**Background**

We sell toys online under our own brand and want a small radio-controlled quadcopter that also runs as a hovercraft over smooth floors and calm fresh water. It should look like a water scooter with a rider, for children of eight and up. It ships singly by parcel. Most returns of such toys are for broken parts, short flights and worn motors.

**Goals**

- Fly, drive on land and drive on water. Changing from one to another needs no tools.
- Hover for at least 7 minutes on one battery.
- At the battery's nominal voltage, lift at least 1.25 times the flying weight at full throttle.
- Float upright with the power off, and shed splashes.
- Survive a 1 m drop onto a hard floor without a broken part.
- Let a child change the battery within a minute, without tools. We sell spare batteries.
- Let owners fit spare propellers and motors without soldering.

**Constraints**

- 100,000 a year.
- Ready to drive: at most 210 mm long, 210 mm wide and 100 mm high, and at most 110 g.
- The battery is 3.7 V nominal and must fit our USB charger, which ends in the pin half of a BT2.0 connector.
- It must work with our 2.4 GHz handset, which is supplied separately.
- Toy safety to EN 71 and EN 62115. The blade tips must not strike a finger, wall or table edge from the side.
- Factory cost at most 12 dollars without handset and charger, for a shop price near 45 dollars.

The designer's answer:

**What has to fly, and what can stay behind**

Weight decides the layout. A 51 mm propeller on a cheap 7 mm coreless motor should lift about 28 g at 3.7 V, so four lift 112 g. The complete craft comes to 98 g. If all of it flew, the reserve would be 112/98 = 1.14, short of the 1.25 asked, and at the 110 g limit it would barely leave the ground. So the hull stays behind: the aircraft sits in it to drive and lifts out to fly. The hull takes 19 g, which leaves 79 g. I size the rotors for 83 g to allow for leads and solder, and get 112/83 = 1.35.

Smaller propellers would give a smaller toy, but ideal hover power goes with one over the diameter: 40 mm blades need 51/40 = 1.28 times as much. I keep 51 mm. The rotors stand 69 mm apart across and 75 mm fore and aft, each in a ring 59 mm across that reaches 4 mm beyond the blade tips. A ring that ended at its lip, 5.5 mm above the shells' joint, would leave the blades turning about 1 mm above it, where a finger or a table edge could reach them. So a wall about 0.8 mm thick rises from the lip to 10 mm, past the blades' highest edge at 9 mm. On four rings it costs about 2.3 g.

Brushless motors would last longer, but each needs a three-phase driver. The cost aim settles it: brushed motors, each with one transistor and a diode, and the propeller pressed straight onto the 1 mm shaft. Hovering takes 0.88 mN m a rotor against 1 mN m rated. Full throttle takes 2.2 A × 0.58 mN m/A = 1.3 mN m, which is over the rating, so the firmware allows it for 5 s only. The motor's own bushes carry the 0.3 N of thrust.

**Driving with the rotors it already has**

On the surface, the front rotors blow down through wells in the hull into a recess 1.5 mm deep and lighten the bow. Something must push. Two extra driving fans would mean two more motors, propellers, switches and sets of leads. Instead the rear rotors turn upright, push with 2 × 28 × sin 80° = 55 g, and steer by their difference in speed. A servo could tilt them, but the owner has the craft in hand at that moment anyway, so they tilt by hand.

Both rear rings, their motor cups and the cross shaft are one polypropylene moulding. The two sides cannot stand at different angles, and one detent serves both. The tilt is 80°, not 90°: fully upright, the rim would reach down to 37 − 29.5 = 7.5 mm, below the 8 mm floor of the hull's bowl. At 80° its lowest point is at 8.8 mm. The wall round the blades stands inside the lip, so the taller ring swings no wider past body and hull: √(28.2² + 9.7²) = 29.8 mm at the wall's top against √(29.5² + 4.8²) = 29.9 mm at the lip.

The thrust passes through the tilt axis, so the detent holds little in normal use. The two motors hang 7.8 mm off the axis and make 2 × 3.3 g × 9.8 × 7.8 mm = 0.5 mN m. A 4 mm ball on a spring pushes a round lobe past centre. At either stop, 6 N on an effective lever of 4.4 mm gives 26 mN m, which leaves the rest for knocks.

The price of this layout is the tail. Between the rear rings there is room for a body only 8 mm wide, so the bearing is two short lands with 0.2 mm of play. Before the spring takes it up, the frame can rock by 0.2/8 rad, or 1.6 mm at a ring's far edge. Body screws 10.6 mm ahead of the shaft and 9.2 mm behind it keep the joint closed.

**A float that cannot fill**

A thin hollow hull is the obvious choice. Deck and bottom of roughly 200 cm² each in 0.5 mm ABS make about 21 g, and one crack sinks it. A solid hull of bead foam at 40 g/l, about 475 cm³, weighs 19 g, cannot fill, and cushions the craft in its parcel. It is steamed in a shut mould that parts along the chine. The two fins are separate foam pieces glued into sockets. The wells squeeze the feet of the front rings by 0.3 mm a side, which holds the aircraft until it is pulled out.

I expect the water to stand at about 7.7 mm, while the upright blade tips pass at 13.1 mm. The rear bowls and the bed under the belly drain through the transom. The bowls' outlets lie at about 7 mm, so a film of water will stand in them at rest; the belly's lies at about 13 mm.

**Shells, frames and rider**

At 100,000 a year every solid plastic piece is injection moulded. The frames, motor caps and propellers take the knocks and snaps, so they are polypropylene, which bends. The body shells, battery case, saddle, handlebar and rider are ABS, which is stiffer, holds self-tapping screws and takes glue. The body parts at one level, z = 37 mm, with 1 mm walls. Both frames are trapped there, so five screws close the body. The rider is six chromed pieces glued together.

**Battery, current and water**

The cell is an 8 mm pouch of 750 mAh. Hovering draws about 5.0 A, so using nine tenths of the charge gives 0.75 × 0.9 / 5.0 × 60 = 8.1 minutes. The pack is the scooter's saddle with a box under it: it slides down into a tub, plugs in through a BT2.0 socket and latches at both sides. There is no door to lose. A pinch of about 12 N frees it, and the rider unclips and moves to the next pack.

At full throttle the motors draw 4 × 2.2 = 8.8 A through a connector rated 9 A. If all four stall, 16.5 A flows for milliseconds before the firmware limits it, and 16.5 × 4.2/3.7 = 18.7 A from a full cell, above the connector's 15 A burst rating. That stays open: the board needs a current limit in hardware that acts below 15 A, which isn't in the model yet.

The board is 0.8 mm FR4, to be lacquered, with a wire aerial beneath it. A seal round every moving lead would cost more than lacquer, so the body has no gasket. The tub sheds drips past both ends of the board, and slots in the belly let them out.

Each motor's leads run under its arm in an open groove. The rear pairs continue in the cross shaft and pass over it in a bow that takes up the tilt. The motor's 3 × 6.4 mm plug drops through the cup's floor, so a spare motor goes in with its plug on. The owner opens five screws to reach the board, but solders nothing.

**Building it up**

Everything goes into the lower shell from above: board, switch, lamps, front frame with its motors, spring, ball, rear frame with its motors, plugs, tub and supply pins. Then the canopy closes, and its screws draw the shaft down onto the spring. The battery pack and the rider are built apart and added last, and the aircraft is pressed into its hull.

**Check against the brief**

- Size: met. 182 × 176 × 89 mm with the rear rotors upright, 189 mm long with them flat, against 210 × 210 × 100 mm.
- Mass: 98 g estimated, or 83 + 19 = 102 g with leads and solder, against 110 g, to be weighed. It depends on 40 g/l foam; a denser hull soon spends the margin.
- Lift: 1.35 calculated against 1.25, to be tested. A thrust figure 10% low would leave 0.9 × 112/83 = 1.21, too little, and the walls round the blades may themselves change the thrust. If it falls short, the propeller or motor must change.
- Hover: 8.1 minutes calculated against 7, to be tested.
- Land, water, floating and splashes: to be tested. Water can enter the body, and only lacquer and drains deal with it; if plugs or switch fail when wet, they need seals of their own, since a gasket between the shells would leave the drains and the switch's slot open.
- 1 m drop: to be tested. I watch the narrow tail first.
- Change of mode without tools: met; pull out, tilt, press in.
- Battery change within a minute: no tools needed; time to be tested.
- Spares without soldering: met, though a motor needs a screwdriver.
- Motor wear: not shown; the brushes' life in hours of hovering has to be measured.
- Charger: met, with a 3.7 V cell and a BT2.0 socket. Handset: 2.4 GHz radio fitted, link to be tested.
- Blade tips guarded from the side: met. All four rings end 10 mm above the shells' joint. The blades' highest edge, near the hub, turns at 9 mm; the tips turn at 7.9 mm and by a rough bending sum rise less than 1 mm at full throttle, so they stay below 7.9 + 1 = 8.9 mm. From above the rotors are open, and the rear ones, when upright, from ahead. Between the three arms of each ring a finger can also reach the blades from below, or from behind where the rotors stand upright. This hazard is unresolved: the model has no grilles across the rings, and the test house must say whether they are needed. EN 71 and EN 62115: to be tested.
- Cost: not costed, so the 12 dollars aren't shown to be kept; parts, moulds and assembly must be priced before release. Brushed motors, hand tilt, the one-piece rear frame and the missing gasket all serve it.
- Volume: the moulded parts suit 100,000 a year.

design.py (build123d, millimetres) builds the pieces and their assembly, and ends with product, the parts list, where each made piece names the folder of its shop programs. Its other words: bodies: what moves as one, the first standing still; joins: how the copies of a body hold; joints: a tree, each at 0 in the pose drawn; holds_by: the pair that keeps a setting, or hand, or load; stops: copies that meet at the end of a range; followers: pushed along until they touch; springs: their two ends; cables: drawn only; order: each copy with the way it comes from, and how far; show: about six seconds of the product at work; comes_out: pulls right out; yearly: how many are made in a year; spec: the ratings, loads, sizes and flows of such a product; drives: what moves each axis; balances: it walks, flies, swims or balances. Part 1 of 2:

FILE: design.py
"""Land, water and air toy quadcopter: a scooter-shaped aircraft with a rider, seated in a foam hull. The bow points to -y, the left side is +x."""

import functools
import math

from build123d import *


# Rotor pattern
ROTOR_X, FRONT_Y, REAR_Y = 34.5, -37, 38
SPLIT_Z = 37  # the shells meet here, and the rear pods tilt at this height
TILT = 80  # from flat to upright, where the rings lean 10 degrees aft
SIDES = (1, -1)

# Guards: radius and height about the rotor's axis, z = 0 at the split
RING_R, RING_TOP, RING_FOOT, LIP_Z = 29.5, 5.5, -2, 4.8
GUARD_TOP = 10  # a thin wall inside the lip rises past the blades' highest edge, at 9
THROAT_R, THROAT_Z, FLARE_Z, RING_FOOT_R = 27, -0.3, 2.4, 28.1
SPOKE_ARC = ((4, -6.5), (16, -4.8), (27.8, -0.3))
SPOKE_W, SPOKE_H = 2.2, 3.2
GUSSET, GUSSET_T = ((4, -7), (4, -11), (4.7, -11), (17, -5.8), (17, -5)), 1.4  # under a spoke, for landing on the cup
SPOKE_ANGLES, LATCH_ANGLES = (60, -60), (0, 120, 240)  # the main arm lies at 180
ARM_W, ARM_UP, ARM_DOWN, CHANNEL_W, CHANNEL_TOP = 4, 3.8, 1.3, 1.8, 0.9
CUP_R, CUP_RIM, CUP_FOOT, CUP_DRAIN_R, CUP_BORE_R = 4.6, -0.3, -22, 2.7, (3.53, 3.73)
CUP_SLOT_W, CUP_SLOT_TOP, GRIP_RIB_D = 2, -10, 0.6
PLUG_WAY_W, LEAD_RIB_R = 3.4, 5.9  # the motor's plug drops through the cup's floor, and two ribs shield its leads
BARB_R, BARB_W, BARB_H, BARB_PLAY = 5.2, 1.8, 2.4, 0.25
FRONT_ARM_ANGLE, LAMP_ANGLE = 144, 128
TAB_W, TAB_T = 5.6, 2.5
ROOT_R, ROOT_FLARE, PIVOT_W = (22.6, 27.6), 1.7, 8.4  # a main arm widens where it meets its ring
HAUNCH_R, HAUNCH_REACH = 25.4, 29.2  # a rear ring thickens under its lip toward the shaft
LEAD_GRIPS, LEAD_GRIP_W = (10, 19), 1.6  # ribs that pinch the two leads in their groove

# Motors, caps and propellers
MOTOR_D, MOTOR_L, MOTOR_TOP = 7, 20, 2.2  # 720 coreless motor
AXLE_D, AXLE_L = 1, 5.5
CUP_PRESS, HUB_PRESS, HUB_BORE_D, HUB_VENT_D = 0.1, 0.08, 1.2, 0.5
CAP_T, CAP_HOLE_D = 0.8, 3.4
CAP_BORE = ((MOTOR_D / 2 + 0.03, MOTOR_TOP), (MOTOR_D / 2 + 0.08, CUP_RIM))
CAP_VENT_R, CAP_VENT_W, CAP_VENT_Z = 3.2, 2.4, 0.9  # windows in the cap's shoulder, between its loops
LOOP_R, LOOP_T, LOOP_W, LOOP_BAR, LOOP_TOP = 4.7, 0.8, 4.2, 1.2, 1.6
PROP_R, BLADE_Z = 25.5, 7
PROP_PITCH, ROOT_ANGLE, CAMBER = 24, 30, 0.05  # mm a turn, the steepest blade angle, and the camber as a share of the chord
BLADE_ROWS = ((1.2, 1.3, 1.1), (5, 2.6, 1.05), (10, 4.2, 1), (16, 4.9, 1), (21, 4.2, 0.95), (23.6, 3, 0.9), (25, 1.6, 0.85), (PROP_R, 0.5, 0.8))
AEROFOIL, BLADE_LAND = ((-1, 0), (-0.6, 0.65), (0, 0.95), (0.45, 1), (0.8, 0.75), (1, 0.1)), 0.5  # from the trailing edge on: place along the chord and share of the thickness above that of the edges
HUB_D, HUB_FOOT, HUB_TOP = 4.6, 3.8, 10.3

# Hull: half outlines as x, y, corner radius; levels as height at y = 0 and rise per mm of y
CHINE, KNUCKLE, DECK = (9, -0.05), (22.6, -0.03), (34, 0)
KEEL_PLAN = ((12, -87, 8), (39, -76, 50), (61, -56, 26), (73, 33, 10), (50, 56, 10), (10, 58.5, 8))
CHINE_PLAN = ((13, -115.5, 5), (41.5, -93.5, 150), (70, -67, 42), (79, 34, 10), (52, 58, 10), (11, 60, 8))
KNUCKLE_PLAN = ((13, -113.5, 5), (41, -90, 150), (68.3, -61, 38), (78.3, 33, 10), (44, 48, 10), (11, 58, 8))
DECK_PLAN = ((11, -94, 5), (38, -77.5, 100), (63.5, -55, 28), (68, 24, 10), (43, 40, 10), (10, 56, 8))
CREASE, FOAM_R, COLLAR_BLEND, PANEL_BLEND = 1.3, 2.2, 2, 1.5
NOSE_KEEL = ((0, -92, 10), (11, -90, 4), (20, -76, 20), (22, -50, 3))
NOSE_PLAN = ((0, -122.8, 50), (16.5, -119.3, 7), (27, -89, 60), (36, -43.5, 8))
NOSE_CHINE_Z, NOSE_DRAFT = 18.5, 7
NOSE_ARC = ((-42, 47.3), (-81.5, 43), (-125, 21.5))  # y, z
WING_CHINE_Z, WING_DRAFT = 12, 4
WING_KEEL = ((30, -22, 3), (50, -14, 3), (68, 10, 3), (67, 32, 3), (58, 31, 3), (56, 11, 14), (30, 7, 3))
WING_PLAN = ((28, -24, 5), (45, -23, 5), (88, 9, 5), (85.5, 40.3, 6), (63.5, 34.5, 7), (62.5, 10, 18), (28, 8, 5))
WING_ARCH = ((27, 41.5), (45, 45.8), (57, 45), (68, 40.3), (77, 31), (84, 22), (90, 14.5))  # x, z at y = 0
WING_FALL = 3  # degrees toward the stern
COLLAR_R, COLLAR_BASE_R, COLLAR_FOOT, COLLAR_TOP = 33.6, 35.4, 23, 41.3
WELL_R, WELL_WALL_R, WELL_THROAT_R = 27.8, (24.7, 29.8), 23  # the foam grips the ring, and a wall of 5 and more shuts the well off from the belly
CUSHION_H, CUSHION = 1.5, ((36, -68, 20), (54.5, -53, 20), (66, 30, 8), (47, 49, 8))  # a shallow recess inside a rim of 6 and more
VENT_ANGLES, VENT_W, VENT_DEPTH, VENT_FOOT = (-9, -4, 1), 1.4, 1.6, 33.5
TRAY_BED, BELLY_BED = ((8, -48.5), (34, -14), (34, 14), (30, 70)), ((14, -30), (22, -20), (22, 70))
BOWL_R, BOWL_FLOOR, STERN_Z = 31.5, 8, 17.5
SCUPPER_W, GUTTER_W, GUTTER_DEPTH, DRAIN_FALL = 14, 7, 3, 2  # bowls and belly bed drain through the transom, falling by so many degrees
FIN_FOOT, FIN_LEAN, FIN_T, FIN_SUNK = (78, 0, 24), 26, 5.6, 5
FIN_PLAN = ((12.5, -FIN_SUNK, 2.5), (31, -FIN_SUNK, 2.5), (36.5, 5, 6), (42.5, 16.3, 4), (22.5, 16.3, 4), (12.5, 5, 6))  # y, height along the fin
FIN_POCKET = ((73, 16.5, 3.5), (83, 13.5, 2), (83, 32, 2), (73, 30, 3.5))

# Body shells
WALL, DRAFT = 1, 1
FRONT_BAY_R, REAR_BAY_R, TAIL_HALF = 30, 31, 4
BAYS = ((ROTOR_X, FRONT_Y, FRONT_BAY_R), (TAIL_HALF + REAR_BAY_R, REAR_Y, REAR_BAY_R))  # the rear bays widen toward the waist, where the swinging rings pass
BODY_PLAN = ((3.2, -47.5), (6.5, -43), (33, -12), (33, 13), (6.5, 47), (5.5, 55.5))
CANOPY_SIDE = ((-52, 30, 2), (-52, 38, 2), (-43.5, 47.3, 10), (-29.5, 60.3, 4), (-24, 60.8, 8), (-18.6, 62.7, 2), (-14.5, 58, 2), (23.6, 58, 1.2), (24.3, 63, 1.8),
               (29.5, 63, 3), (37, 48, 5), (41, 45.3, 5), (53, 44.6, 3), (60, 38, 2), (60, 30, 2))  # y, z, corner radius
CANOPY_FRONT = ((36, 28, 2), (36, 40, 2), (20.7, 43.1, 1.2), (20.3, 45, 1.5), (7.5, 67, 2))
SHOULDER_R, EDGE_R = 1.5, 0.9
DECK_Z, COWL_BED_Z, PANEL_FOOT, FOOTBOARD_Z = 56.4, 60.3, 49.2, 45.3
FOOTWELL_FRONT = ((5.4, 68), (8.2, 56), (13, FOOTBOARD_Z), (30, FOOTBOARD_Z), (30, 68))
FOOTWELL_PLAN = ((4, 5.3), (31, 5.3), (31, 40), (4, 40))
SHIELD = ((0, -6.8), (3.7, 3.6), (2.3, 5.8))  # across and up the bonnet
SHIELD_Y, SHIELD_H = -34.2, 0.8
TRAY_Z, BELLY_Z, BELLY_R = 31, 19, 1.6
BELLY_SIDE = ((-29, 36), (-25, BELLY_Z), (27, BELLY_Z), (62, 34), (62, 36))
BELLY_FRONT = ((20, BELLY_Z - 2), (21, 35))

# Inside the body
SCREW_D, SCREW_L, SCREW_HEAD, PILOT_D, CLEAR_D = 1.7, 7, (3.2, 1.4), 1.35, 2  # close the body
SMALL_D, SMALL_L, SMALL_HEAD, SMALL_PILOT_D, SMALL_CLEAR_D = 1.4, 4, (2.7, 1.15), 1.1, 1.7  # hold board and battery case
BOSS_D, TOWER_D, PILOT_SPARE = 3.6, 5.6, 0.55
NOSE_SCREW, WAIST_SCREW, SEAT_SCREW, TAIL_SCREW = (0, FRONT_Y), (26, -4), (0, 27.4), (0, 47.2)  # the last two hold the tilt bearing shut
BODY_SCREWS = (NOSE_SCREW, WAIST_SCREW, (-WAIST_SCREW[0], WAIST_SCREW[1]), SEAT_SCREW, TAIL_SCREW)
TAB_Z, SCREW_SEATS = SPLIT_Z - TAB_T, (33.4, 33.4, 33.4, 35, 35)
RIB = 0.9
LAMP_D, LAMP_LEG, LAMP_R = 3, 4, FRONT_BAY_R + WALL + 1.15  # 3 mm LED; how far its flange's back lies from the rotor's axis
SWITCH_AT, SWITCH_BODY, SWITCH_Z, SWITCH_TRAVEL, KNOB = (-22.4, 2.3), (3.6, 8.6, 3.5), 37.9, 2, (1.5, 1.5, 3)  # SS12D00
BRACKET_X, BRACKET_T = (-0.6, 1.4), 1.4
DRAINS, DRAIN_D = (-16, -5, 6, 17), 1.4

# Cross shaft of the rear frame, its stops and its detent. Angles run from aft over the top, with the pods flat
JOURNAL_D, JOURNAL_PLAY, JOURNAL_REACH = 8, 0.2, 6.6
CHEEK_X, CHEEK_L = 2.1, 10.4  # the shaft bears in both shells from here out to their flanks
WEB_T, GROOVE_ROOF, REBATE_ROOF = 1.8, -1.7, -2.3  # lug and lobe stand in the middle; the leads leave their grooves on both sides of them
REBATE = ((1, -0.8), (3.6, -0.8), (3.6, 0.7), (2.2, 2.1), (2.2, 5), (1, 5))
LUG_R, LUG_T = 7, 3.6
BALL_D, LOBE_E, LOBE_R = 4, 3.7, 2.15  # the ball stands under the shaft, and a round lobe passes over it halfway through the tilt
BALL_R = LOBE_E * math.cos(math.radians(TILT / 2)) + math.sqrt((LOBE_R + BALL_D / 2) ** 2 - (LOBE_E * math.sin(math.radians(TILT / 2))) ** 2)  # at either stop
BALL_Z, BALL_LIFT = SPLIT_Z - BALL_R, LOBE_E + LOBE_R + BALL_D / 2 - BALL_R
SPRING_D, SPRING_WIRE, SPRING_COILS, SPRING_FREE = 3.8, 0.5, 6, 10.3  # 6 N at rest, at 35 degrees on the lobe: 26 mN m and friction hold the pods on a stop
SPRING_Z = (21.4, BALL_Z - math.sqrt(BALL_D ** 2 / 4 - (SPRING_D / 2 - SPRING_WIRE) ** 2))
POCKET_D, POCKET_TOP, LEAD_FLOOR = 4.05, 33, 32.6
SLIT_W, SLIT_FLARE = WEB_T + 0.4, 0.4  # the lobe runs in this slit, which keeps the rear frame from sliding sideways

# Flight board and its connectors
BOARD_Z, BOARD_T, BOARD_X, BOARD_Y, BOARD_GAP = 23.6, 0.8, 18.6, (-18, 20), 2.3
BOARD_TOP = BOARD_Z + BOARD_T
BOARD_SCREWS = ((15.2, 0.5), (-15.2, 0.5))
MOTOR_SOCKETS = ((9.4, -9.3), (-9.4, -9.3), (9.4, 10.3), (-9.4, 10.3))  # in the order of ROTORS
SIGNAL_SOCKETS = ((16, -4.8), (-16, -4.8), (-16, 5.8))  # left lamp, right lamp, switch
SIGNAL_PLUG, PLUG_PROUD = (3.2, 4.25, 4.2, 1.25), 1.6  # Molex PicoBlade: width, length, height, pitch
SUPPLY_AT, SUPPLY_PITCH = (-10, 0.5), 5
BAROMETER, BAROMETER_PAD, PAD_CORNER, AERIAL = (10, 0.5), (5, 5, 3), 0.8, (4.5, 18.3)
LEAD_D, MOTOR_LEAD_D, SUPPLY_LEAD_D = 0.6, 0.8, 1.3  # AWG 30, 26 and 20 in thin insulation

# Battery module
PACK_Y, PACK_L, PACK_W, PACK_R, PACK_FOOT = 0.4, 45.2, 11.4, 1.6, 26.9
PACK_WALL, PACK_DRAFT, PACK_PLAY = 1.1, 0.55, 0.2
CELL, CELL_Z = (8, 42, 25), PACK_FOOT + PACK_WALL  # 802540 pouch with its protection board and 10 % of room to swell
AIR_HOLE_D, AIR_HOLE_PITCH, AIR_HOLES = 1.1, (2.1, 2.8), (4, 15)
FLANGE_Z, FLANGE_T = 54, 1
FLANGE_PLAN = ((9.4, -11.5), (11.9, -8), (11.9, 0.7), (9.4, 1.2), (9.4, 4.6))
PACK_SCREWS, PACK_BOSS_D = [(side * 7.6, y) for side in SIDES for y in (-9.6, 2.8)], 3
CONNECTOR_AT, CONNECTOR, CONTACT_D, CONTACT_PITCH, CONTACT_L = (-9.3, -3.6), (3, 6.4), 1, 2.8, 4  # BT2.0
SOCKET_H, SOCKET_COLLAR, PIN_HOUSING_H, CONNECTOR_R, CONNECTOR_KEY = 6.3, (3.8, 7.2, 1.65), 3.4, 0.8, (0.4, 1, -0.4, 0.4)
SOCKET_Z = FLANGE_Z + SOCKET_COLLAR[2] - SOCKET_H  # the pack's socket hangs by its collar, between flange and saddle
BAY_TOP, BAY_WALL, BAY_FOOT = PANEL_FOOT - WALL - 0.05, 0.8, 25.9  # the tub that guides the pack
BAY_PEGS, BAY_PEG_D, BAY_PEG_L, BAY_DRAINS = ((0, -20.8), (0, 22.4)), 1.6, 2.5, [(side * 3.2, y) for side in SIDES for y in (-20.6, 21.5)]
PIN_Z, PIN_PLAY = BAY_TOP - PIN_HOUSING_H - 0.05, 0.1  # the bay's pins float between their seat and the canopy
SEAT_Z, SEAT_T = 60.5, 1.3
SADDLE_FRONT = ((17.9, PANEL_FOOT), (12.6, 58), (7.4, 58.7), (6.4, SEAT_Z))
SADDLE_UNDER = ((21.95, 40), (12, DECK_Z + PACK_PLAY), (PACK_W / 2 + 0.1, DECK_Z + PACK_PLAY), (PACK_W / 2 + 0.05, SEAT_Z - SEAT_T))
SADDLE_PLAN = ((PACK_W / 2 - 0.05, PACK_Y - PACK_L / 2), (PACK_W / 2 - 0.05, -15.8), (7, -15.8), (12, -14), (16.4, -11.2), (17.4, -10), (18.5, -7.5), (18.5, 4.8), (15.2, 4.6), (13.8, 3.2), (12.3, -0.3), (9.5, 0), (9.5, 4.7), (7.4, 5.2), (6.8, 23.1))
BACKREST = ((17.5, SEAT_Z - 0.5), (22, 63), (23.2, 63), (23.2, SEAT_Z - 0.5))
WELL_PLAN = ((7, -16.1), (12.1, -14.3), (18.4, -10.4), (22, -6), (22, 5.6))  # the canopy's recess under the saddle
NOTCH_X, NOTCH_Y, LATCH_SLIT = 14.5, (-6.7, 1.8), 1.1
LATCH_FACE, LATCH_PLAY, CATCH_Z, LATCH_TIP = 15.4, 0.25, 45, 42.4
LATCH_BARB = ((LATCH_FACE, CATCH_Z - BARB_PLAY), (16.2, CATCH_Z - BARB_PLAY), (16.2, 44.3), (15.2, LATCH_TIP))  # ledge, crest and lead-in
LATCH_RIBS = ((14, 55.5), (14.7, 54.3), (14.75, 53.2), (15, 52.9), (15.05, 51.8), (15.3, 51.5))
LATCH_BACK = ((14.45, LATCH_TIP), (14.3, 51), (13.1, 54.9))
COWL_PLAN = ((3, -26.3), (6.2, -23.8), (6.2, -18), (4.4, -15.2))
BAR_Y, BAR_Z, BAR_L, BAR_D, GRIP_D, COWL_TOP = -20.5, 64, 28, 3.1, 3.6, 66.8
GRIP_RIBS, GRIP_START, GRIP_PITCH = 4, 7.8, 1.5
GRIP_HOLE_X, GRIP_HOLE_D = 11.5, 1.5  # for the pegs under the rider's gloves
COWL_PEGS, COWL_PEG_D = ((2.6, -18.6), (-2.6, -18.6)), 1.5

# Rider: y, z, radius
HELMET = (-10.4, 80.9, 7.3)
SPINE = ((-1.2, 73, 6.2), (6.5, 70, 5.6), (11.8, 65.4, 6.2))
NECK = ((-7, 78, 3.6), (-2, 74.8, 4.2))
VISOR_ANGLES, VISOR_DEPTH = (184, 194, 232, 262), 0.4  # brow, visor and chin bar, from aft over the top
CREST_ANGLES, CREST_H, CREST_REACH = (30, 186), 0.3, 14  # the raised band over the helmet's crown
FLANK_X, RIDER_WALL = 5.4, 1.1
SPLAY = 0.58  # arms and legs stand further out by this much for each mm down
ARM_X, LEG_X, LIMB_SLIM = 7, 7.6, 0.85
ARM = ((-1.8, 73.8, 3.2), (-7.3, 68, 2.6), (-16.3, 68.2, 1.9))  # shoulder, elbow, wrist
GLOVE = (((-13.4, 68.1, 2.6), (-16.4, 68.2, 2.15)), ((-18.2, 68.3, 2.3), (-20.3, 68.35, 2.55)), ((-21.2, 67.9, 1.9), (-22.5, 66.7, 1.4)))  # cuff, hand, fingers; these are not parted, since grooves across the draw would lock in the mould
LEG = ((11.6, 66.1, 3.9), (1.8, 62, 3), (10.6, 52.8, 2.2))  # hip, knee, ankle
BOOT = (((7.2, 56.3, 3), (10.9, 52.4, 2.5)), ((11.7, 51.2, 2.7), (8.4, 48, 2.3)))  # shaft, foot
KNEE_PAD = ((0.9, 62, 2.5), (2.4, 59.9, 2.5))
PEG_D, PEG_L, PEG_RISE = 2, 1.6, 0.7
CLIP_T, CLIP_W, CLIP_PLAY, CLIP_Z = 2.2, 3.2, 0.05, 55.2  # the rider's forked clip, and the foot of its socket in the saddle
CLIP_PRONG = ((0.5, SEAT_Z + 0.3), (0.5, CLIP_Z - 1.4), (1.5, CLIP_Z - 1.4), (1.95, CLIP_Z - 0.55), (1.95, CLIP_Z - 0.4), (CLIP_W / 2, CLIP_Z), (CLIP_W / 2, SEAT_Z + 0.3))  # on with 5 N and off with 9 N
GLOVE_PEG_D, GLOVE_PEG_L = 1.3, 2.6
RIDER_PINS, RIDER_PIN_D = (HELMET[:2], (5.5, 70.3)), 1.3


def both_sides(half):
    """A whole outline from its +x half."""
    return [*half, *((-p[0], *p[1:]) for p in reversed(half) if p[0])]


def grown(points, by):
    """A polygon with each side moved outward."""
    turn = math.copysign(1, sum(a[0] * b[1] - a[1] * b[0] for a, b in zip(points, [*points[1:], points[0]])))
    out = []
    for k, p in enumerate(points):
        a, b = (Vector(*p) - Vector(*points[k - 1])).normalized(), (Vector(*points[(k + 1) % len(points)]) - Vector(*p)).normalized()
        out.append(tuple(Vector(*p) + Vector(a.Y + b.Y, -a.X - b.X) * (turn * by / (1 + a.dot(b))))[:2])
    return out


def outline(points, level=(0, 0)):
    """A closed wire through corners x, y, radius, on a level that may rise along y."""
    spots, arcs = [Vector(x, y, level[0] + level[1] * y) for x, y, _ in points], []
    for k, p in enumerate(spots):
        a, b = (spots[k - 1] - p).normalized(), (spots[(k + 1) % len(spots)] - p).normalized()
        half, r = math.radians(a.get_angle(b)) / 2, points[k][2]
        arcs.append(Edge.make_three_point_arc(p + a * (r / math.tan(half)), p + (a + b).normalized() * (r / math.sin(half) - r), p + b * (r / math.tan(half))))
    return Wire([e for a, b in zip(arcs, [*arcs[1:], arcs[0]]) for e in (a, Edge.make_line(a @ 1, b @ 0))])


def slab(plane, points, start, end, by=0.0):
    """A polygon on a plane, extruded from start to end along the plane's normal."""
    with BuildPart() as p:
        with BuildSketch(plane.offset(start)):
            Polygon(*counter_clockwise(grown(points, by)), align=None)
        extrude(amount=end - start)
    return p.part


def counter_clockwise(points):
    return points if sum(a[0] * b[1] - a[1] * b[0] for a, b in zip(points, [*points[1:], points[0]])) > 0 else points[::-1]


def drafted(points, start, end, by=0.0, draft=DRAFT):
    """An upright prism that narrows from z = start to z = end by its draft."""
    lean = abs(end - start) * math.tan(math.radians(draft))
    with BuildPart() as p:
        for z, off in ((start, by), (end, by - lean)):
            with BuildSketch(Plane.XY.offset(z)):
                Polygon(*counter_clockwise(grown(points, off)), align=None)
        loft(ruled=True)
    return p.part


def turned(points, x=0.0, y=0.0):
    """A polygon of radius and height, revolved about an upright axis."""
    with BuildPart() as p:
        with BuildSketch(Plane.XZ):
            Polygon(*counter_clockwise(list(points)), align=None)
        revolve(axis=Axis.Z)
    return Pos(x, y) * p.part


def post(x, y, d, start, end, draft=DRAFT):
    """A round boss or pin of diameter d at z = start, which widens toward z = end."""
    return turned(((0, start), (d / 2, start), (d / 2 + abs(end - start) * math.tan(math.radians(draft)), end), (0, end)), x, y)


def peg(x, y, d, root, tip):
    """A pin that points down, with a lead-in at its tip."""
    return turned(((0, root), (d / 2, root), (d / 2, tip + 0.5), (d / 2 - 0.3, tip), (0, tip)), x, y)


def rect(x0, x1, y0, y1):
    return [(x0, y0), (x1, y0), (x1, y1), (x0, y1)]


def polar(r, angle, x=0.0, y=0.0):
    return x + r * math.cos(math.radians(angle)), y + r * math.sin(math.radians(angle))


def between(a, b, t):
    """Part of the way from one nest of sizes to another."""
    return [between(u, v, t) for u, v in zip(a, b)] if isinstance(a, (tuple, list)) else a + (b - a) * t


def soft_loft(rows, blend):
    """Straight flanks from outline to outline, rounded over the blend's length where two meet."""
    ends, solids = [rows[0]], []
    for before, row, after in zip(rows, rows[1:], rows[2:]):
        a, b = (between(row, other, blend / abs(other[1][0] - row[1][0])) for other in (before, after))
        solids.append(Solid.make_loft([outline(*r) for r in (a, between(row, between(a, b, 0.5), 0.5), b)]))
        ends += [a, b]
    ends.append(rows[-1])
    solids += [Solid.make_loft([outline(*a), outline(*b)], ruled=True) for a, b in zip(ends[::2], ends[1::2])]
    return solids[0].fuse(*solids[1:])


def narrowed(points, by):
    """An outline with its sides moved in, and its corners with them."""
    return [(*p, q[2] - by) for p, q in zip(grown([q[:2] for q in points], -by), points)]


def round_slab(plane, points, reach, inset):
    """An outline with round corners, extruded to both sides of its plane."""
    with BuildPart() as p:
        extrude(plane.offset(-reach) * Face(outline(narrowed(points, inset))), amount=2 * reach, dir=plane.z_dir)
    return p.part


def roof_edges(part, above):
    """The rim of the largest face that looks up."""
    return max((f for f in part.faces() if f.normal_at().Z > 0.3 and f.center().Z > above), key=lambda f: f.area).edges()


# ---------------------------------------------------------------- hull

def hull_float():
    return soft_loft([(both_sides(plan), level) for plan, level in ((KEEL_PLAN, (0, 0)), (CHINE_PLAN, CHINE), (KNUCKLE_PLAN, KNUCKLE), (DECK_PLAN, DECK))], CREASE)


def under_nose():
    """All that lies under the nose panel's arc."""
    with BuildPart() as p:
        with BuildSketch(Plane.YZ):
            with BuildLine():
                ThreePointArc(*NOSE_ARC)
                Polyline(NOSE_ARC[2], (NOSE_ARC[2][0], -5), (NOSE_ARC[0][0], -5), NOSE_ARC[0])
            make_face()
        extrude(amount=50, both=True)
    return p.part


def hull_well(more):
    """The room over a front ring's lip."""
    return post(ROTOR_X, FRONT_Y, 2 * (RING_R + more), 0, 55)


def hull_nose():
    plan = both_sides(NOSE_PLAN)
    with BuildPart() as p:
        extrude(Face(outline(plan, (NOSE_CHINE_Z, 0))), amount=35, dir=(0, 0, 1), taper=NOSE_DRAFT)
        add(under_nose(), mode=Mode.INTERSECT)
        add([*pair(hull_well(-0.5)), hull_beds(-0.3)[0]], mode=Mode.SUBTRACT)
        fillet(roof_edges(p.part, NOSE_CHINE_Z), FOAM_R)
        add(Solid.make_loft([outline(both_sides(NOSE_KEEL), (3, 0)), outline(plan, (NOSE_CHINE_Z, 0))], ruled=True))
    return p.part


def under_wing():
    """All that lies under a wing's arch."""
    with BuildPart() as p:
        with BuildSketch(Plane.XZ.rotated((-WING_FALL, 0, 0)).offset(-60)):
            with BuildLine():
                Spline(*WING_ARCH)
                Polyline(WING_ARCH[-1], (WING_ARCH[-1][0], -9), (WING_ARCH[0][0], -9), WING_ARCH[0])
            make_face()
        extrude(amount=120)
    return p.part


def hull_wing():
    with BuildPart() as p:
        extrude(Face(outline(WING_PLAN, (WING_CHINE_Z, 0))), amount=38, dir=(0, 0, 1), taper=WING_DRAFT)
        add(under_wing(), mode=Mode.INTERSECT)
        add([hull_well(-0.5), hull_beds(-0.3)[0]], mode=Mode.SUBTRACT)
        fillet(roof_edges(p.part, WING_CHINE_Z), FOAM_R)
        add(Solid.make_loft([outline(WING_KEEL, (1, 0)), outline(WING_PLAN, (WING_CHINE_Z, 0))], ruled=True))
    return p.part


def hull_collar():
    with BuildPart() as p:
        with BuildSketch(Plane.XZ) as s:
            Polygon((0, COLLAR_FOOT), (COLLAR_BASE_R, COLLAR_FOOT), (COLLAR_R, COLLAR_TOP), (0, COLLAR_TOP), align=None)
            fillet(s.vertices().group_by(Axis.Y)[-1].sort_by(Axis.X)[-1], 3.2)
        revolve(axis=Axis.Z)
        vent = ((COLLAR_BASE_R - VENT_DEPTH - 0.6, VENT_FOOT), (COLLAR_R - VENT_DEPTH - 0.3, COLLAR_TOP - 1.5), (COLLAR_R - 3, COLLAR_TOP + 0.5), (40, COLLAR_TOP + 0.5), (40, VENT_FOOT))
        add([Rot(0, 0, angle) * slab(Plane.XZ, vent, -VENT_W / 2, VENT_W / 2) for angle in VENT_ANGLES], mode=Mode.SUBTRACT)
    return Pos(ROTOR_X, FRONT_Y) * p.part


def hull_gutter(width, y, z):
    """A channel on the line x = 0, open above, whose floor falls from y, z out through the transom."""
    end = CHINE_PLAN[-1][1] + 5
    with BuildPart() as p:
        add(drafted(rect(-width / 2, width / 2, y, end), 0, BELLY_Z + 6, draft=-3))
        add(slab(Plane.YZ, ((y - 5, z), (y + 1, z), (end, z - (end - y) * math.tan(math.radians(DRAIN_FALL))), (end, 30), (y - 5, 30)), -width, width), mode=Mode.INTERSECT)
    return p.part


def hull_bowl():
    """The room that a rear pod swings through, and its scupper."""
    with BuildPart() as p:
        with BuildSketch(Plane.XZ):
            with BuildLine():
                RadiusArc((0, SPLIT_Z - BOWL_R), (BOWL_R, SPLIT_Z), -BOWL_R)
                Polyline((BOWL_R, SPLIT_Z), (BOWL_R + 1, 55), (0, 55), (0, SPLIT_Z - BOWL_R))
            make_face()
        revolve(axis=Axis.Z)
        add(slab(Plane.YZ, ((-40, BOWL_FLOOR), (3, BOWL_FLOOR), (12, STERN_Z), (50, STERN_Z), (50, -20), (-40, -20)), -45, 45), mode=Mode.SUBTRACT)
    return Pos(ROTOR_X, 0) * (Pos(0, REAR_Y) * p.part + hull_gutter(SCUPPER_W, REAR_Y - 4, BOWL_FLOOR - 0.2))


def hull_beds(more=0.0):
    """Where the aircraft's body lies."""
    return [drafted(both_sides(TRAY_BED), TRAY_Z - more, 55, more, -2), drafted(both_sides(BELLY_BED), BELLY_Z - more, 40, more, -2)]


def fin_place(side):
    """The fin's own x runs aft, its y up the fin, its z through it."""
    return Plane((side * FIN_FOOT[0], *FIN_FOOT[1:]), x_dir=(0, 1, 0), z_dir=(math.cos(math.radians(FIN_LEAN)), 0, -side * math.sin(math.radians(FIN_LEAN)))).location


@functools.cache
def make_fin():
    with BuildPart() as p:
        extrude(Face(outline(FIN_PLAN)), amount=FIN_T / 2, both=True)
        fillet([e for f in p.faces().filter_by(Plane.XY) for e in f.edges()], FOAM_R - 0.2)
    return p.part


def pair(shape):
    return [shape, shape.mirror(Plane.YZ)]


def on_deck(edges):
    return edges.filter_by_position(Axis.Z, NOSE_CHINE_Z + 1, DECK[0] + 2)


def hull_skin():
    """Collar, nose and wing, each blended into the float's deck; the left half is mirrored."""
    collar, nose, wing = hull_collar(), hull_nose(), hull_wing()
    with BuildPart() as p:
        add(hull_float())
        add(collar)
        fillet(p.edges(Select.NEW), COLLAR_BLEND)
        add(nose)
        fillet([e for e in on_deck(p.edges(Select.NEW)) if e.center().X > 0 and e.center().Y < FRONT_Y - RING_R], PANEL_BLEND)
        add(wing)
        fillet([e for e in on_deck(p.edges(Select.NEW)) if e.center().X > ROTOR_X + 20 and e.center().Y < 1], PANEL_BLEND)
        split(bisect_by=Plane.YZ)
        mirror(about=Plane.YZ)
    return p.part


@functools.cache
def make_hull():
    """A solid float: it needs no trapped air, and every hollow in it drains."""
    ring_z = SPLIT_Z + RING_FOOT
    well = turned(((0, -1), (WELL_THROAT_R, -1), (WELL_WALL_R[0], TRAY_Z), (WELL_R, ring_z), (WELL_R + 0.3, SPLIT_Z + 2.6), (RING_R + 0.1, SPLIT_Z + LIP_Z - 0.2), (RING_R + 0.9, 55), (0, 55)), ROTOR_X, FRONT_Y)
    tray, belly = hull_beds()
    with BuildPart() as p:
        add(hull_skin())
        add(pair(well), mode=Mode.SUBTRACT)
        add(pair(hull_bowl()), mode=Mode.SUBTRACT)
        add([tray, belly - pair(post(ROTOR_X, FRONT_Y, 2 * WELL_WALL_R[1], TRAY_Z, 0))], mode=Mode.SUBTRACT)
        add(hull_gutter(GUTTER_W, BELLY_SIDE[1][0] + 2, BELLY_Z - GUTTER_DEPTH), mode=Mode.SUBTRACT)  # under the belly's drain slots
        # Air cushion
        extrude(Face(outline(both_sides(CUSHION), (CUSHION_H, 0))), amount=CUSHION_H + 1, dir=(0, 0, -1), mode=Mode.SUBTRACT)
        # Sockets for the fins
        add(pair(Solid.extrude(Face(outline(FIN_POCKET, (FIN_FOOT[2] + 4, 0))), (0, 0, 20))), mode=Mode.SUBTRACT)
        add([fin_place(side) * make_fin() for side in SIDES], mode=Mode.SUBTRACT)
    return p.part


# ---------------------------------------------------------------- guards

def spoke_z(r):
    arc = Edge.make_three_point_arc(*SPOKE_ARC)
    return arc.arc_center.Y - math.sqrt(arc.radius ** 2 - (r - arc.arc_center.X) ** 2)


def spoke(width, up, down, start=SPOKE_ARC[0][0], end=SPOKE_ARC[2][0], flare=1):
    """A bar along +x that follows the spokes' arc: an arched top on drafted cheeks."""
    with BuildPart() as p:
        for t in (0, 0.25, 0.5, 0.75, 1):
            r, w = between(start, end, t), between(width, width * flare, t ** 2)
            with BuildSketch(Plane((r, 0, spoke_z(r)), x_dir=(0, 1, 0), z_dir=(1, 0, 0))):
                with BuildLine():
                    Polyline((0.46 * w, up - 0.35 * width), (w / 2, 0), (0.45 * w, -down), (-0.45 * w, -down), (-w / 2, 0), (-0.46 * w, up - 0.35 * width))
                    ThreePointArc((-0.46 * w, up - 0.35 * width), (0, up), (0.46 * w, up - 0.35 * width))
                make_face()
        loft()
    return p.part


def lead_channel(end, top, more=0.0):
    """The open groove up the cup and under the main arm, out to the radius end, and no higher than top."""
    radii = (CUP_R + 0.1 - more, 16, RING_R + 1)
    roof = [(-r, spoke_z(r) + ARM_UP - 1.1 + more) for r in radii]
    with BuildPart() as p:
        with BuildSketch(Plane.XZ):
            with BuildLine():
                ThreePointArc(*roof)
                Polyline(roof[2], (-ROTOR_X - 1, roof[2][1]), (-ROTOR_X - 1, CUP_FOOT - 1), (roof[0][0] + 0.25, CUP_FOOT - 1), roof[0])
            make_face()
        extrude(amount=2, both=True)
        add(drafted(rect(-end, 0, -CHANNEL_W / 2, CHANNEL_W / 2), CUP_FOOT - 0.5, top + more, more + 0.17, 0.55), mode=Mode.INTERSECT)
        if not more:
            add([post(-r, side * (LEAD_GRIP_W + GRIP_RIB_D) / 2, GRIP_RIB_D, SPOKE_ARC[0][1] - 2, 2, 0.6) for r in LEAD_GRIPS for side in SIDES], mode=Mode.SUBTRACT)
    return p.part


@functools.cache
def guard():
    """Ring, spokes and motor cup, with the main arm toward -x."""
    seat, bore, waist = MOTOR_TOP - MOTOR_L, (MOTOR_D - CUP_PRESS) / 2, SPOKE_ARC[0][1]
    with BuildPart() as p:
        with BuildSketch(Plane.XZ):
            with BuildLine():
                Polyline((RING_R - 0.95, LIP_Z - 2.2), (RING_FOOT_R, RING_FOOT), (THROAT_R + 0.15, RING_FOOT), (THROAT_R, THROAT_Z), (THROAT_R + 0.3, FLARE_Z), (THROAT_R + 0.45, GUARD_TOP - 0.3))
                ThreePointArc((THROAT_R + 0.45, GUARD_TOP - 0.3), (THROAT_R + 0.8, GUARD_TOP), (THROAT_R + 1.15, GUARD_TOP - 0.3))
                Polyline((THROAT_R + 1.15, GUARD_TOP - 0.3), (THROAT_R + 1.3, RING_TOP), (RING_R - 0.6, RING_TOP))
                RadiusArc((RING_R - 0.6, RING_TOP), (RING_R, LIP_Z), 0.75)
                Line((RING_R, LIP_Z), (RING_R - 0.95, LIP_Z - 2.2))
            make_face()
            Polygon((CUP_DRAIN_R, CUP_FOOT), (CUP_R - 0.25, CUP_FOOT), (CUP_R, waist), (CUP_R - 0.15, CUP_RIM), (0, CUP_RIM), (0, seat), (CUP_DRAIN_R - 0.1, seat), align=None)
        revolve(axis=Axis.Z)
        add([Rot(0, 0, angle) * spoke(SPOKE_W, SPOKE_H / 2, SPOKE_H / 2) for angle in SPOKE_ANGLES])
        add([Rot(0, 0, angle) * slab(Plane.XZ, GUSSET, -GUSSET_T / 2, GUSSET_T / 2) for angle in SPOKE_ANGLES])
        add(Rot(0, 0, 180) * spoke(ARM_W, ARM_UP, ARM_DOWN))
        add(Rot(0, 0, 180) * spoke(ARM_W - 0.4, ARM_UP - 0.1, ARM_DOWN - 0.15, *ROOT_R, ROOT_FLARE))
        add(drafted(rect(-LEAD_RIB_R, -CUP_BORE_R[0], 0.05 - ARM_W / 2, ARM_W / 2 - 0.05), waist - 0.1, CUP_FOOT, draft=0.55))
        barb = slab(Plane.XZ, ((CUP_R - 0.5, waist), (BARB_R, waist), (BARB_R - 0.02, waist + 0.6), (CUP_R - 0.3, waist + BARB_H), (CUP_R - 0.5, waist + BARB_H)), -BARB_W / 2, BARB_W / 2)
        add([Rot(0, 0, angle) * barb for angle in LATCH_ANGLES])
        add(turned(((0, seat), (CUP_BORE_R[0], seat), (CUP_BORE_R[1], CUP_RIM), (0, CUP_RIM))), mode=Mode.SUBTRACT)
        # The drafted bore clears the motor; three straight crush ribs on the slotted cup grip it
        grip = turned(((0, seat), (GRIP_RIB_D / 2, seat), (GRIP_RIB_D / 2, CUP_RIM - 1.5), (0.05, CUP_RIM - 0.5), (0, CUP_RIM - 0.5)), bore + GRIP_RIB_D / 2)
        add([Rot(0, 0, angle + 45) * grip for angle in LATCH_ANGLES])
        slot = drafted(rect(0, 6, -CUP_SLOT_W / 2, CUP_SLOT_W / 2), CUP_FOOT - 0.1, CUP_SLOT_TOP)
        add([Rot(0, 0, angle) * slot for angle in LATCH_ANGLES], mode=Mode.SUBTRACT)
        # Ways through the floor for the motor's plug, and out to the groove for its leads
        add(drafted(rect(-4, 4, -PLUG_WAY_W / 2, PLUG_WAY_W / 2), seat, CUP_FOOT, draft=-DRAFT) & post(0, 0, 2 * CUP_BORE_R[0] - 0.2, seat, CUP_FOOT), mode=Mode.SUBTRACT)
        add(drafted(rect(-7, 0, -CHANNEL_W / 2 - 0.1, CHANNEL_W / 2 + 0.1), CUP_FOOT - 0.1, seat + 1, draft=0.55), mode=Mode.SUBTRACT)
    return p.part


def front_place(side):
    return Pos(side * ROTOR_X, FRONT_Y, SPLIT_Z) * Rot(0, 0, 90 + side * (FRONT_ARM_ANGLE - 90) - 180)


def pod_place(side):
    """A rear rotor in the rear frame, whose origin is the middle of its shaft."""
    return Pos(side * ROTOR_X, 0) * Rot(0, 0, 90 - 90 * side)


@functools.cache
def on_front_ring(side, angle):
    """At the left or right front rotor, with +x along a radius at this angle."""
    return Pos(side * ROTOR_X, FRONT_Y, SPLIT_Z) * Rot(0, 0, 90 + side * (angle - 90))


def tabs():
    """Where each of the front frame's tabs leaves its ring."""
    return [(on_front_ring(side, math.degrees(math.atan2(y - FRONT_Y, x - ROTOR_X))), math.hypot(x - ROTOR_X, y - FRONT_Y)) for side in SIDES for x, y in (NOSE_SCREW, WAIST_SCREW)]


def pad_room(width):
    """The room of a pad along +x, which widens toward the lip."""
    return slab(Plane.YZ, both_sides(((width / 2, -TAB_T), (width / 2 + 0.15, RING_TOP))), 0, 100)


def lip_pad(width):
    """Fills the ring out from its foot to its lip."""
    side = ((RING_FOOT_R - 0.4, -TAB_T), (RING_R + 0.17, -TAB_T), (RING_R + 0.05, LIP_Z), (RING_R - 1, LIP_Z), (RING_FOOT_R - 0.4, 1.5))
    return slab(Plane.XZ, side, -5, 5) & pad_room(width)


def rod(d, start, end):
    """A round bar along x."""
    return Solid.make_cylinder(d / 2, end - start, Plane.YZ.offset(start))


@functools.cache
def make_front_frame():
    with BuildPart() as notch:
        with BuildSketch(Plane.YZ.offset(THROAT_R - 1)):
            Circle(LAMP_D / 2 + 0.1)
            Polygon((-LAMP_D / 2 - 0.2, -3), (LAMP_D / 2 + 0.2, -3), (LAMP_D / 2 + 0.1, 0), (-LAMP_D / 2 - 0.1, 0), align=None)
        extrude(amount=4)
    with BuildPart() as p:
        add([front_place(side) * guard() for side in SIDES])
        add([front_place(side) * lead_channel(RING_R + 0.5, CHANNEL_TOP) for side in SIDES], mode=Mode.SUBTRACT)
        add([on_front_ring(side, LAMP_ANGLE) * notch.part for side in SIDES], mode=Mode.SUBTRACT)
        # Tabs that the body's screws clamp, each under a pad that fills out the lip
        for place, reach in tabs():
            add(place * lip_pad(TAB_W))
            add(place * slab(Plane.XY, rect(RING_R, reach, -TAB_W / 2, TAB_W / 2), -TAB_T, 0))
        with BuildSketch(Plane.XY.offset(TAB_Z)):
            with Locations(*BODY_SCREWS[1:3]):
                Circle(TAB_W / 2)
        extrude(amount=TAB_T)
        with Locations(*[(x, y, SPLIT_Z) for x, y in BODY_SCREWS[:3]]):
            Hole(CLEAR_D / 2, TAB_T)
    return p.part


def detent_lobe(more=0.0):
    """The detent's cam, which the ball pushes on toward the nearer stop."""
    y, z = polar(LOBE_E, 270 - TILT / 2)
    with BuildPart() as p:
        with BuildSketch(Plane.YZ):
            with Locations((y, z)):
                Circle(LOBE_R + more)
            Polygon(*rect(-JOURNAL_D / 2 - more, 0, z, 0), align=None)
        extrude(amount=WEB_T / 2 + more, both=True)
    return p.part


@functools.cache
def make_rear_frame():
    """Both rear pods and their cross shaft in one moulding, lying flat."""
    with BuildPart() as haunch:
        add(post(HAUNCH_REACH - HAUNCH_R, 0, 2 * HAUNCH_R, RING_FOOT, LIP_Z - 0.3))
        add(turned(((0, RING_FOOT), (RING_FOOT_R - 0.5, RING_FOOT), (RING_FOOT_R - 0.2, FLARE_Z), (RING_R - 0.8, LIP_Z), (0, LIP_Z))), mode=Mode.SUBTRACT)
    with BuildPart() as p:
        add([pod_place(side) * guard() for side in SIDES])
        add([pod_place(side) * Rot(0, 0, 180) * part for side in SIDES for part in (haunch.part, lip_pad(PIVOT_W))])
        # Shaft, stop lug and lobe
        add(rod(JOURNAL_D, -JOURNAL_REACH, JOURNAL_REACH))
        add([slab(Plane.YZ, rect(-LUG_T / 2, LUG_T / 2, 0, LUG_R), -WEB_T / 2, WEB_T / 2), detent_lobe()])
        # The leads are laid in from below, and turn aft in two rebates
        add([pod_place(side) * lead_channel(ROTOR_X - CHEEK_X + 0.6, GROOVE_ROOF) for side in SIDES], mode=Mode.SUBTRACT)
        add(pair(drafted(REBATE, REBATE_ROOF, -JOURNAL_D / 2 - 1, draft=-DRAFT)), mode=Mode.SUBTRACT)
    return p.part


def make_detent_spring():
    with BuildPart() as p:
        with BuildSketch():
            Circle(SPRING_D / 2)
            Circle(SPRING_D / 2 - SPRING_WIRE, mode=Mode.SUBTRACT)
        extrude(amount=SPRING_Z[1] - SPRING_Z[0])
    return p.part


@functools.cache
def make_motor_cap():
    top, bar = MOTOR_TOP + CAP_T, SPOKE_ARC[0][1] - BARB_PLAY
    with BuildPart() as p:
        add(turned(((CAP_HOLE_D / 2, MOTOR_TOP), *CAP_BORE, (CUP_R, CUP_RIM), (CUP_R - 0.08, top), (CAP_HOLE_D / 2 + 0.05, top))))
        fillet(p.edges().group_by(Axis.Z)[-1].sort_by(SortBy.RADIUS)[-1], 0.8)
        vent = drafted(rect(CAP_VENT_R, 6, -CAP_VENT_W / 2, CAP_VENT_W / 2), CAP_VENT_Z, top + 0.1, draft=-3)
        add([Rot(0, 0, angle + 60) * vent for angle in LATCH_ANGLES], mode=Mode.SUBTRACT)
        with BuildPart(mode=Mode.PRIVATE) as loop:
            outside = ((LOOP_R + 0.3, bar - LOOP_BAR), (LOOP_R + LOOP_T + 0.1, bar - LOOP_BAR), (LOOP_R + LOOP_T, LOOP_TOP - 1.2), (CUP_R - 0.3, LOOP_TOP))
            inside = ((CUP_R - 0.75, LOOP_TOP), (CUP_R - 0.75, CUP_RIM), (LOOP_R, CUP_RIM), (LOOP_R, bar - 0.6))
            add(slab(Plane.XZ, outside + inside, -LOOP_W / 2, LOOP_W / 2))
            add(drafted(rect(3, 7, -BARB_W / 2 - 0.2, BARB_W / 2 + 0.2), bar, top, draft=-0.6), mode=Mode.SUBTRACT)
        add([Rot(0, 0, angle) * loop.part for angle in LATCH_ANGLES])
    return p.part

def blade_section(hand, r, half, thick):
    """Points y, z along the top and the underside of a blade along +x. Hand 1 turns counter-clockwise."""
    slope = min(PROP_PITCH / (2 * math.pi * r), math.tan(math.radians(ROOT_ANGLE)))
    return [[(hand * u * half, BLADE_Z + u * half * slope + 2 * half * CAMBER * (1 - u * u) + face * between(BLADE_LAND, thick, share) / 2) for u, share in AEROFOIL] for face in SIDES]


@functools.cache
def propeller(hand):
    with BuildPart() as blade:
        for row in BLADE_ROWS:
            top, underside = blade_section(hand, *row)
            with BuildSketch(Plane.YZ.offset(row[0])):
                with BuildLine():
                    Spline(*top)
                    Line(top[-1], underside[-1])
                    Spline(*underside[::-1])
                    Line(underside[0], top[0])
                make_face()
        loft()
    with BuildPart() as p:
        add(post(0, 0, HUB_D, HUB_FOOT, HUB_TOP, draft=-0.6))
        fillet(p.edges().group_by(Axis.Z)[-1], 1.6)
        add([blade.part, Rot(0, 0, 180) * blade.part])
        # Three lands in the bore are crushed by the shaft, whose end stops on a shoulder under the vent
        with BuildSketch(Plane.XY.offset(HUB_FOOT)):
            Circle(HUB_BORE_D / 2)
            RegularPolygon((AXLE_D - HUB_PRESS) / 2, 3, major_radius=False, mode=Mode.INTERSECT)
        extrude(amount=MOTOR_TOP + AXLE_L - HUB_FOOT, mode=Mode.SUBTRACT)
        add(turned(((0, HUB_FOOT), (HUB_BORE_D / 2 + 0.2, HUB_FOOT), (HUB_VENT_D / 2, HUB_FOOT + 0.6), (HUB_VENT_D / 2, HUB_TOP), (0, HUB_TOP))), mode=Mode.SUBTRACT)
    return p.part


def make_propeller_ccw():
    return propeller(1)


def make_propeller_cw():
    return propeller(-1)


# ---------------------------------------------------------------- body

def body_plan(end, inset):
    """The room between the four rings, drafted from the split to z = end."""
    start = SPLIT_Z - math.copysign(inset, end - SPLIT_Z)
    with BuildPart() as p:
        add(drafted(both_sides(BODY_PLAN), start, end, -inset))
        add([post(side * x, y, 2 * (r + inset), start, end) for side in SIDES for x, y, r in BAYS], mode=Mode.SUBTRACT)
    return p.part


def scoop(front, plan, by):
    """A hollow in the canopy: a section across the body, within an outline from above."""
    with BuildPart() as p:
        add(slab(Plane.XZ, front, -60, 60, by))
        add(drafted(plan, 42, 70, by, -DRAFT), mode=Mode.INTERSECT)
    return p.part


@functools.cache
def canopy_form(inset):
    side, front, plan = round_slab(Plane.YZ, CANOPY_SIDE, 40, inset), round_slab(Plane.XZ, both_sides(CANOPY_FRONT), 62, inset), body_plan(66, inset)
    with BuildPart() as p:
        add(side)
        add(front, mode=Mode.INTERSECT)
        fillet(p.edges(Select.NEW).filter_by_position(Axis.Z, 48, 70), SHOULDER_R - inset)
        add(plan, mode=Mode.INTERSECT)
        if not inset:
            fillet(p.edges(Select.NEW).filter_by_position(Axis.Z, SPLIT_Z + 1, 70), EDGE_R)
        add(drafted(both_sides(WELL_PLAN), PANEL_FOOT - inset, 66, inset, -DRAFT), mode=Mode.SUBTRACT)
        add(drafted(rect(-21, 21, 0, SADDLE_PLAN[-1][1] + PACK_PLAY), DECK_Z - inset, 66, inset, -DRAFT), mode=Mode.SUBTRACT)
        add(pair(scoop(FOOTWELL_FRONT, FOOTWELL_PLAN, inset)), mode=Mode.SUBTRACT)
        add(drafted(rect(-6.6, 6.6, -31, -14), COWL_BED_Z - inset, 66, inset, -10), mode=Mode.SUBTRACT)
    return p.part


def bonnet():
    (y0, z0, _), (y1, z1, _) = CANOPY_SIDE[2:4]
    return Plane((0, SHIELD_Y - 0.8, z0 + (z1 - z0) * (SHIELD_Y - 0.8 - y0) / (y1 - y0)), x_dir=(1, 0, 0), z_dir=(0, z0 - z1, y1 - y0))


def on_tilt_axis(d, reach):
    return Pos(0, REAR_Y, SPLIT_Z) * rod(d, -reach, reach)


@functools.cache
def split_seats():
    """What lies half in each shell: the rear frame's journals and the lamps."""
    return [on_tilt_axis(JOURNAL_D + JOURNAL_PLAY, JOURNAL_REACH),
            *(on_front_ring(side, LAMP_ANGLE) * rod(LAMP_D + 0.1, FRONT_BAY_R - 0.5, LAMP_R) for side in SIDES)]


def cheeks(end):
    """The two lands of the tilt bearing in one shell, from the split to z = end."""
    return pair(drafted(rect(CHEEK_X, 8, REAR_Y - CHEEK_L / 2, REAR_Y + CHEEK_L / 2), SPLIT_Z, end, draft=-0.55))


def detent_tower():
    """Stands on the tail's floor round the spring and the ball; it is slit for the lobe. Behind, it is lower for the leads, and the slit's mouth is flared."""
    with BuildPart() as p:
        add(drafted(rect(-8, 8, REAR_Y - POCKET_D / 2 - WALL, REAR_Y + POCKET_D / 2 + WALL), POCKET_TOP, BELLY_Z, draft=-0.55))
        add(on_tilt_axis(2 * (LOBE_E + LOBE_R + 0.25), SLIT_W / 2), mode=Mode.SUBTRACT)
        add(slab(Plane.XY, rect(-9, 9, REAR_Y + 1, REAR_Y + 9), LEAD_FLOOR, SPLIT_Z), mode=Mode.SUBTRACT)
        add(slab(Plane.XZ, both_sides(((SLIT_W / 2, LEAD_FLOOR - SLIT_FLARE), (SLIT_W / 2 + SLIT_FLARE, LEAD_FLOOR))), -REAR_Y - 9, -REAR_Y - 1), mode=Mode.SUBTRACT)
    return p.part


def detent_pocket(more=0.0):
    """Spring and ball drop in from above, and lie slack until the canopy's screws draw the shaft down."""
    return post(0, REAR_Y, POCKET_D + 2 * more, SPRING_Z[0] - more, SPLIT_Z, 0.55)


def upright_stop():
    """A rib behind the seat screw's tower, which the lug's flank meets when the pods stand upright."""
    flank, edge = polar(LUG_T / 2, TILT + 180, REAR_Y, SPLIT_Z), REAR_Y - JOURNAL_D / 2 - 0.85
    near, far = (polar(r, TILT + 90, *flank) for r in (3, LUG_R + 2))
    with BuildPart() as p:
        add(slab(Plane.YZ, (near, far, (far[0], BELLY_Z), (near[0], BELLY_Z)), -5, 5))
        add(drafted(rect(-WEB_T / 2 + 0.1, WEB_T / 2 - 0.1, SEAT_SCREW[1], edge), SPLIT_Z, BELLY_Z, draft=-0.55), mode=Mode.INTERSECT)
    return p.part


def pack_openings():
    """Ways through the canopy for the battery case, its two latches and the bay's pins."""
    (x, y), (start, end) = CONNECTOR_AT, NOTCH_Y
    return [drafted(rect(-PACK_W / 2, PACK_W / 2, PACK_Y - PACK_L / 2, PACK_Y + PACK_L / 2), PANEL_FOOT - 2, 66, PACK_PLAY - 0.05, -DRAFT),
            *pair(drafted(rect(LATCH_FACE - 2.1, LATCH_FACE + LATCH_PLAY, start + LATCH_SLIT - 0.3, end - LATCH_SLIT + 0.3), CATCH_Z - 0.2, PANEL_FOOT + 1, draft=-DRAFT)),
            drafted(rect(x - 1.25, x + 1.25, y - 2.3, y + 2.3), BAY_TOP - 0.5, PANEL_FOOT + 1, draft=-DRAFT)]


def connector_room(start, end, by):
    """Round a connector's housing, widening from z = start to z = end."""
    (x, y), (w, l) = CONNECTOR_AT, CONNECTOR
    return drafted(rect(x - w / 2, x + w / 2, y - l / 2, y + l / 2), start, end, by, -0.6)


def switch_slot():
    x, y = SWITCH_AT
    return drafted(rect(x - KNOB[0] / 2, x + KNOB[0] / 2, y - (KNOB[1] + SWITCH_TRAVEL) / 2, y + (KNOB[1] + SWITCH_TRAVEL) / 2), 41, 45, 0.3, -DRAFT)


@functools.cache
def make_canopy():
    with BuildPart() as inside:
        add([post(x, y, BOSS_D, SPLIT_Z, 64, 0.55) for x, y in BODY_SCREWS])
        add(drafted(rect(-RIB / 2, RIB / 2, PACK_Y + PACK_L / 2 + 0.8, SEAT_SCREW[1]), BAY_TOP + 0.05, 64, draft=-0.55))  # ties the seat screw's boss to the deck, and holds the bay down
        add(cheeks(60))
        # A rib ahead of the tail screw, which the lug meets when the pods lie flat
        add(drafted(rect(-WEB_T / 2 + 0.1, WEB_T / 2 - 0.1, REAR_Y + LUG_T / 2, TAIL_SCREW[1]), SPLIT_Z + JOURNAL_D / 2 + 0.3, 50, draft=-0.55))
        # Lips that the saddle's latches catch under
        add(pair(drafted(rect(LATCH_FACE, LATCH_FACE + LATCH_PLAY + WALL, NOTCH_Y[0] + LATCH_SLIT, NOTCH_Y[1] - LATCH_SLIT), CATCH_Z, PANEL_FOOT, draft=-DRAFT)))
        add(canopy_form(WALL / 2) + slab(Plane.XY, rect(-40, 40, -60, 60), 30, SPLIT_Z), mode=Mode.INTERSECT)
    with BuildPart() as p:
        add(canopy_form(0))
        with BuildSketch(bonnet().offset(-0.1)):
            Polygon(*both_sides(SHIELD), align=None)
        extrude(amount=SHIELD_H, taper=45)
        add(canopy_form(WALL), mode=Mode.SUBTRACT)
        add(inside.part)
        add([*pack_openings(), switch_slot(), *split_seats()], mode=Mode.SUBTRACT)
        add([post(x, y, PILOT_D, z + SCREW_L + PILOT_SPARE, z, 0) for (x, y), z in zip(BODY_SCREWS, SCREW_SEATS)], mode=Mode.SUBTRACT)
    return p.part


@functools.cache
def lower_form(inset):
    with BuildPart() as p:
        add(slab(Plane.YZ, BELLY_SIDE, -30, 30, -inset))
        add(slab(Plane.XZ, both_sides(BELLY_FRONT), -65, 65, -inset), mode=Mode.INTERSECT)
        add(slab(Plane.XY, rect(-40, 40, -60, 60), TRAY_Z + inset, 40))
        add(body_plan(BELLY_Z - 2, inset), mode=Mode.INTERSECT)
        fillet(p.faces().sort_by(Axis.Z)[0].edges(), BELLY_R - inset)
    return p.part


@functools.cache
def rim_notches():
    """Ways through the lower shell's rim for the front frame's tabs and the front motors' leads."""
    return [*(place * drafted(rect(RING_R - 1, reach, -TAB_W / 2, TAB_W / 2), TAB_Z, SPLIT_Z + 1, 0.15, -DRAFT).moved(Pos(0, 0, -SPLIT_Z)) for place, reach in tabs()),
            *(on_front_ring(side, FRONT_ARM_ANGLE) * drafted(rect(RING_R - 1, RING_R + 3, -1, 1), RING_FOOT, 1, draft=-DRAFT) for side in SIDES)]
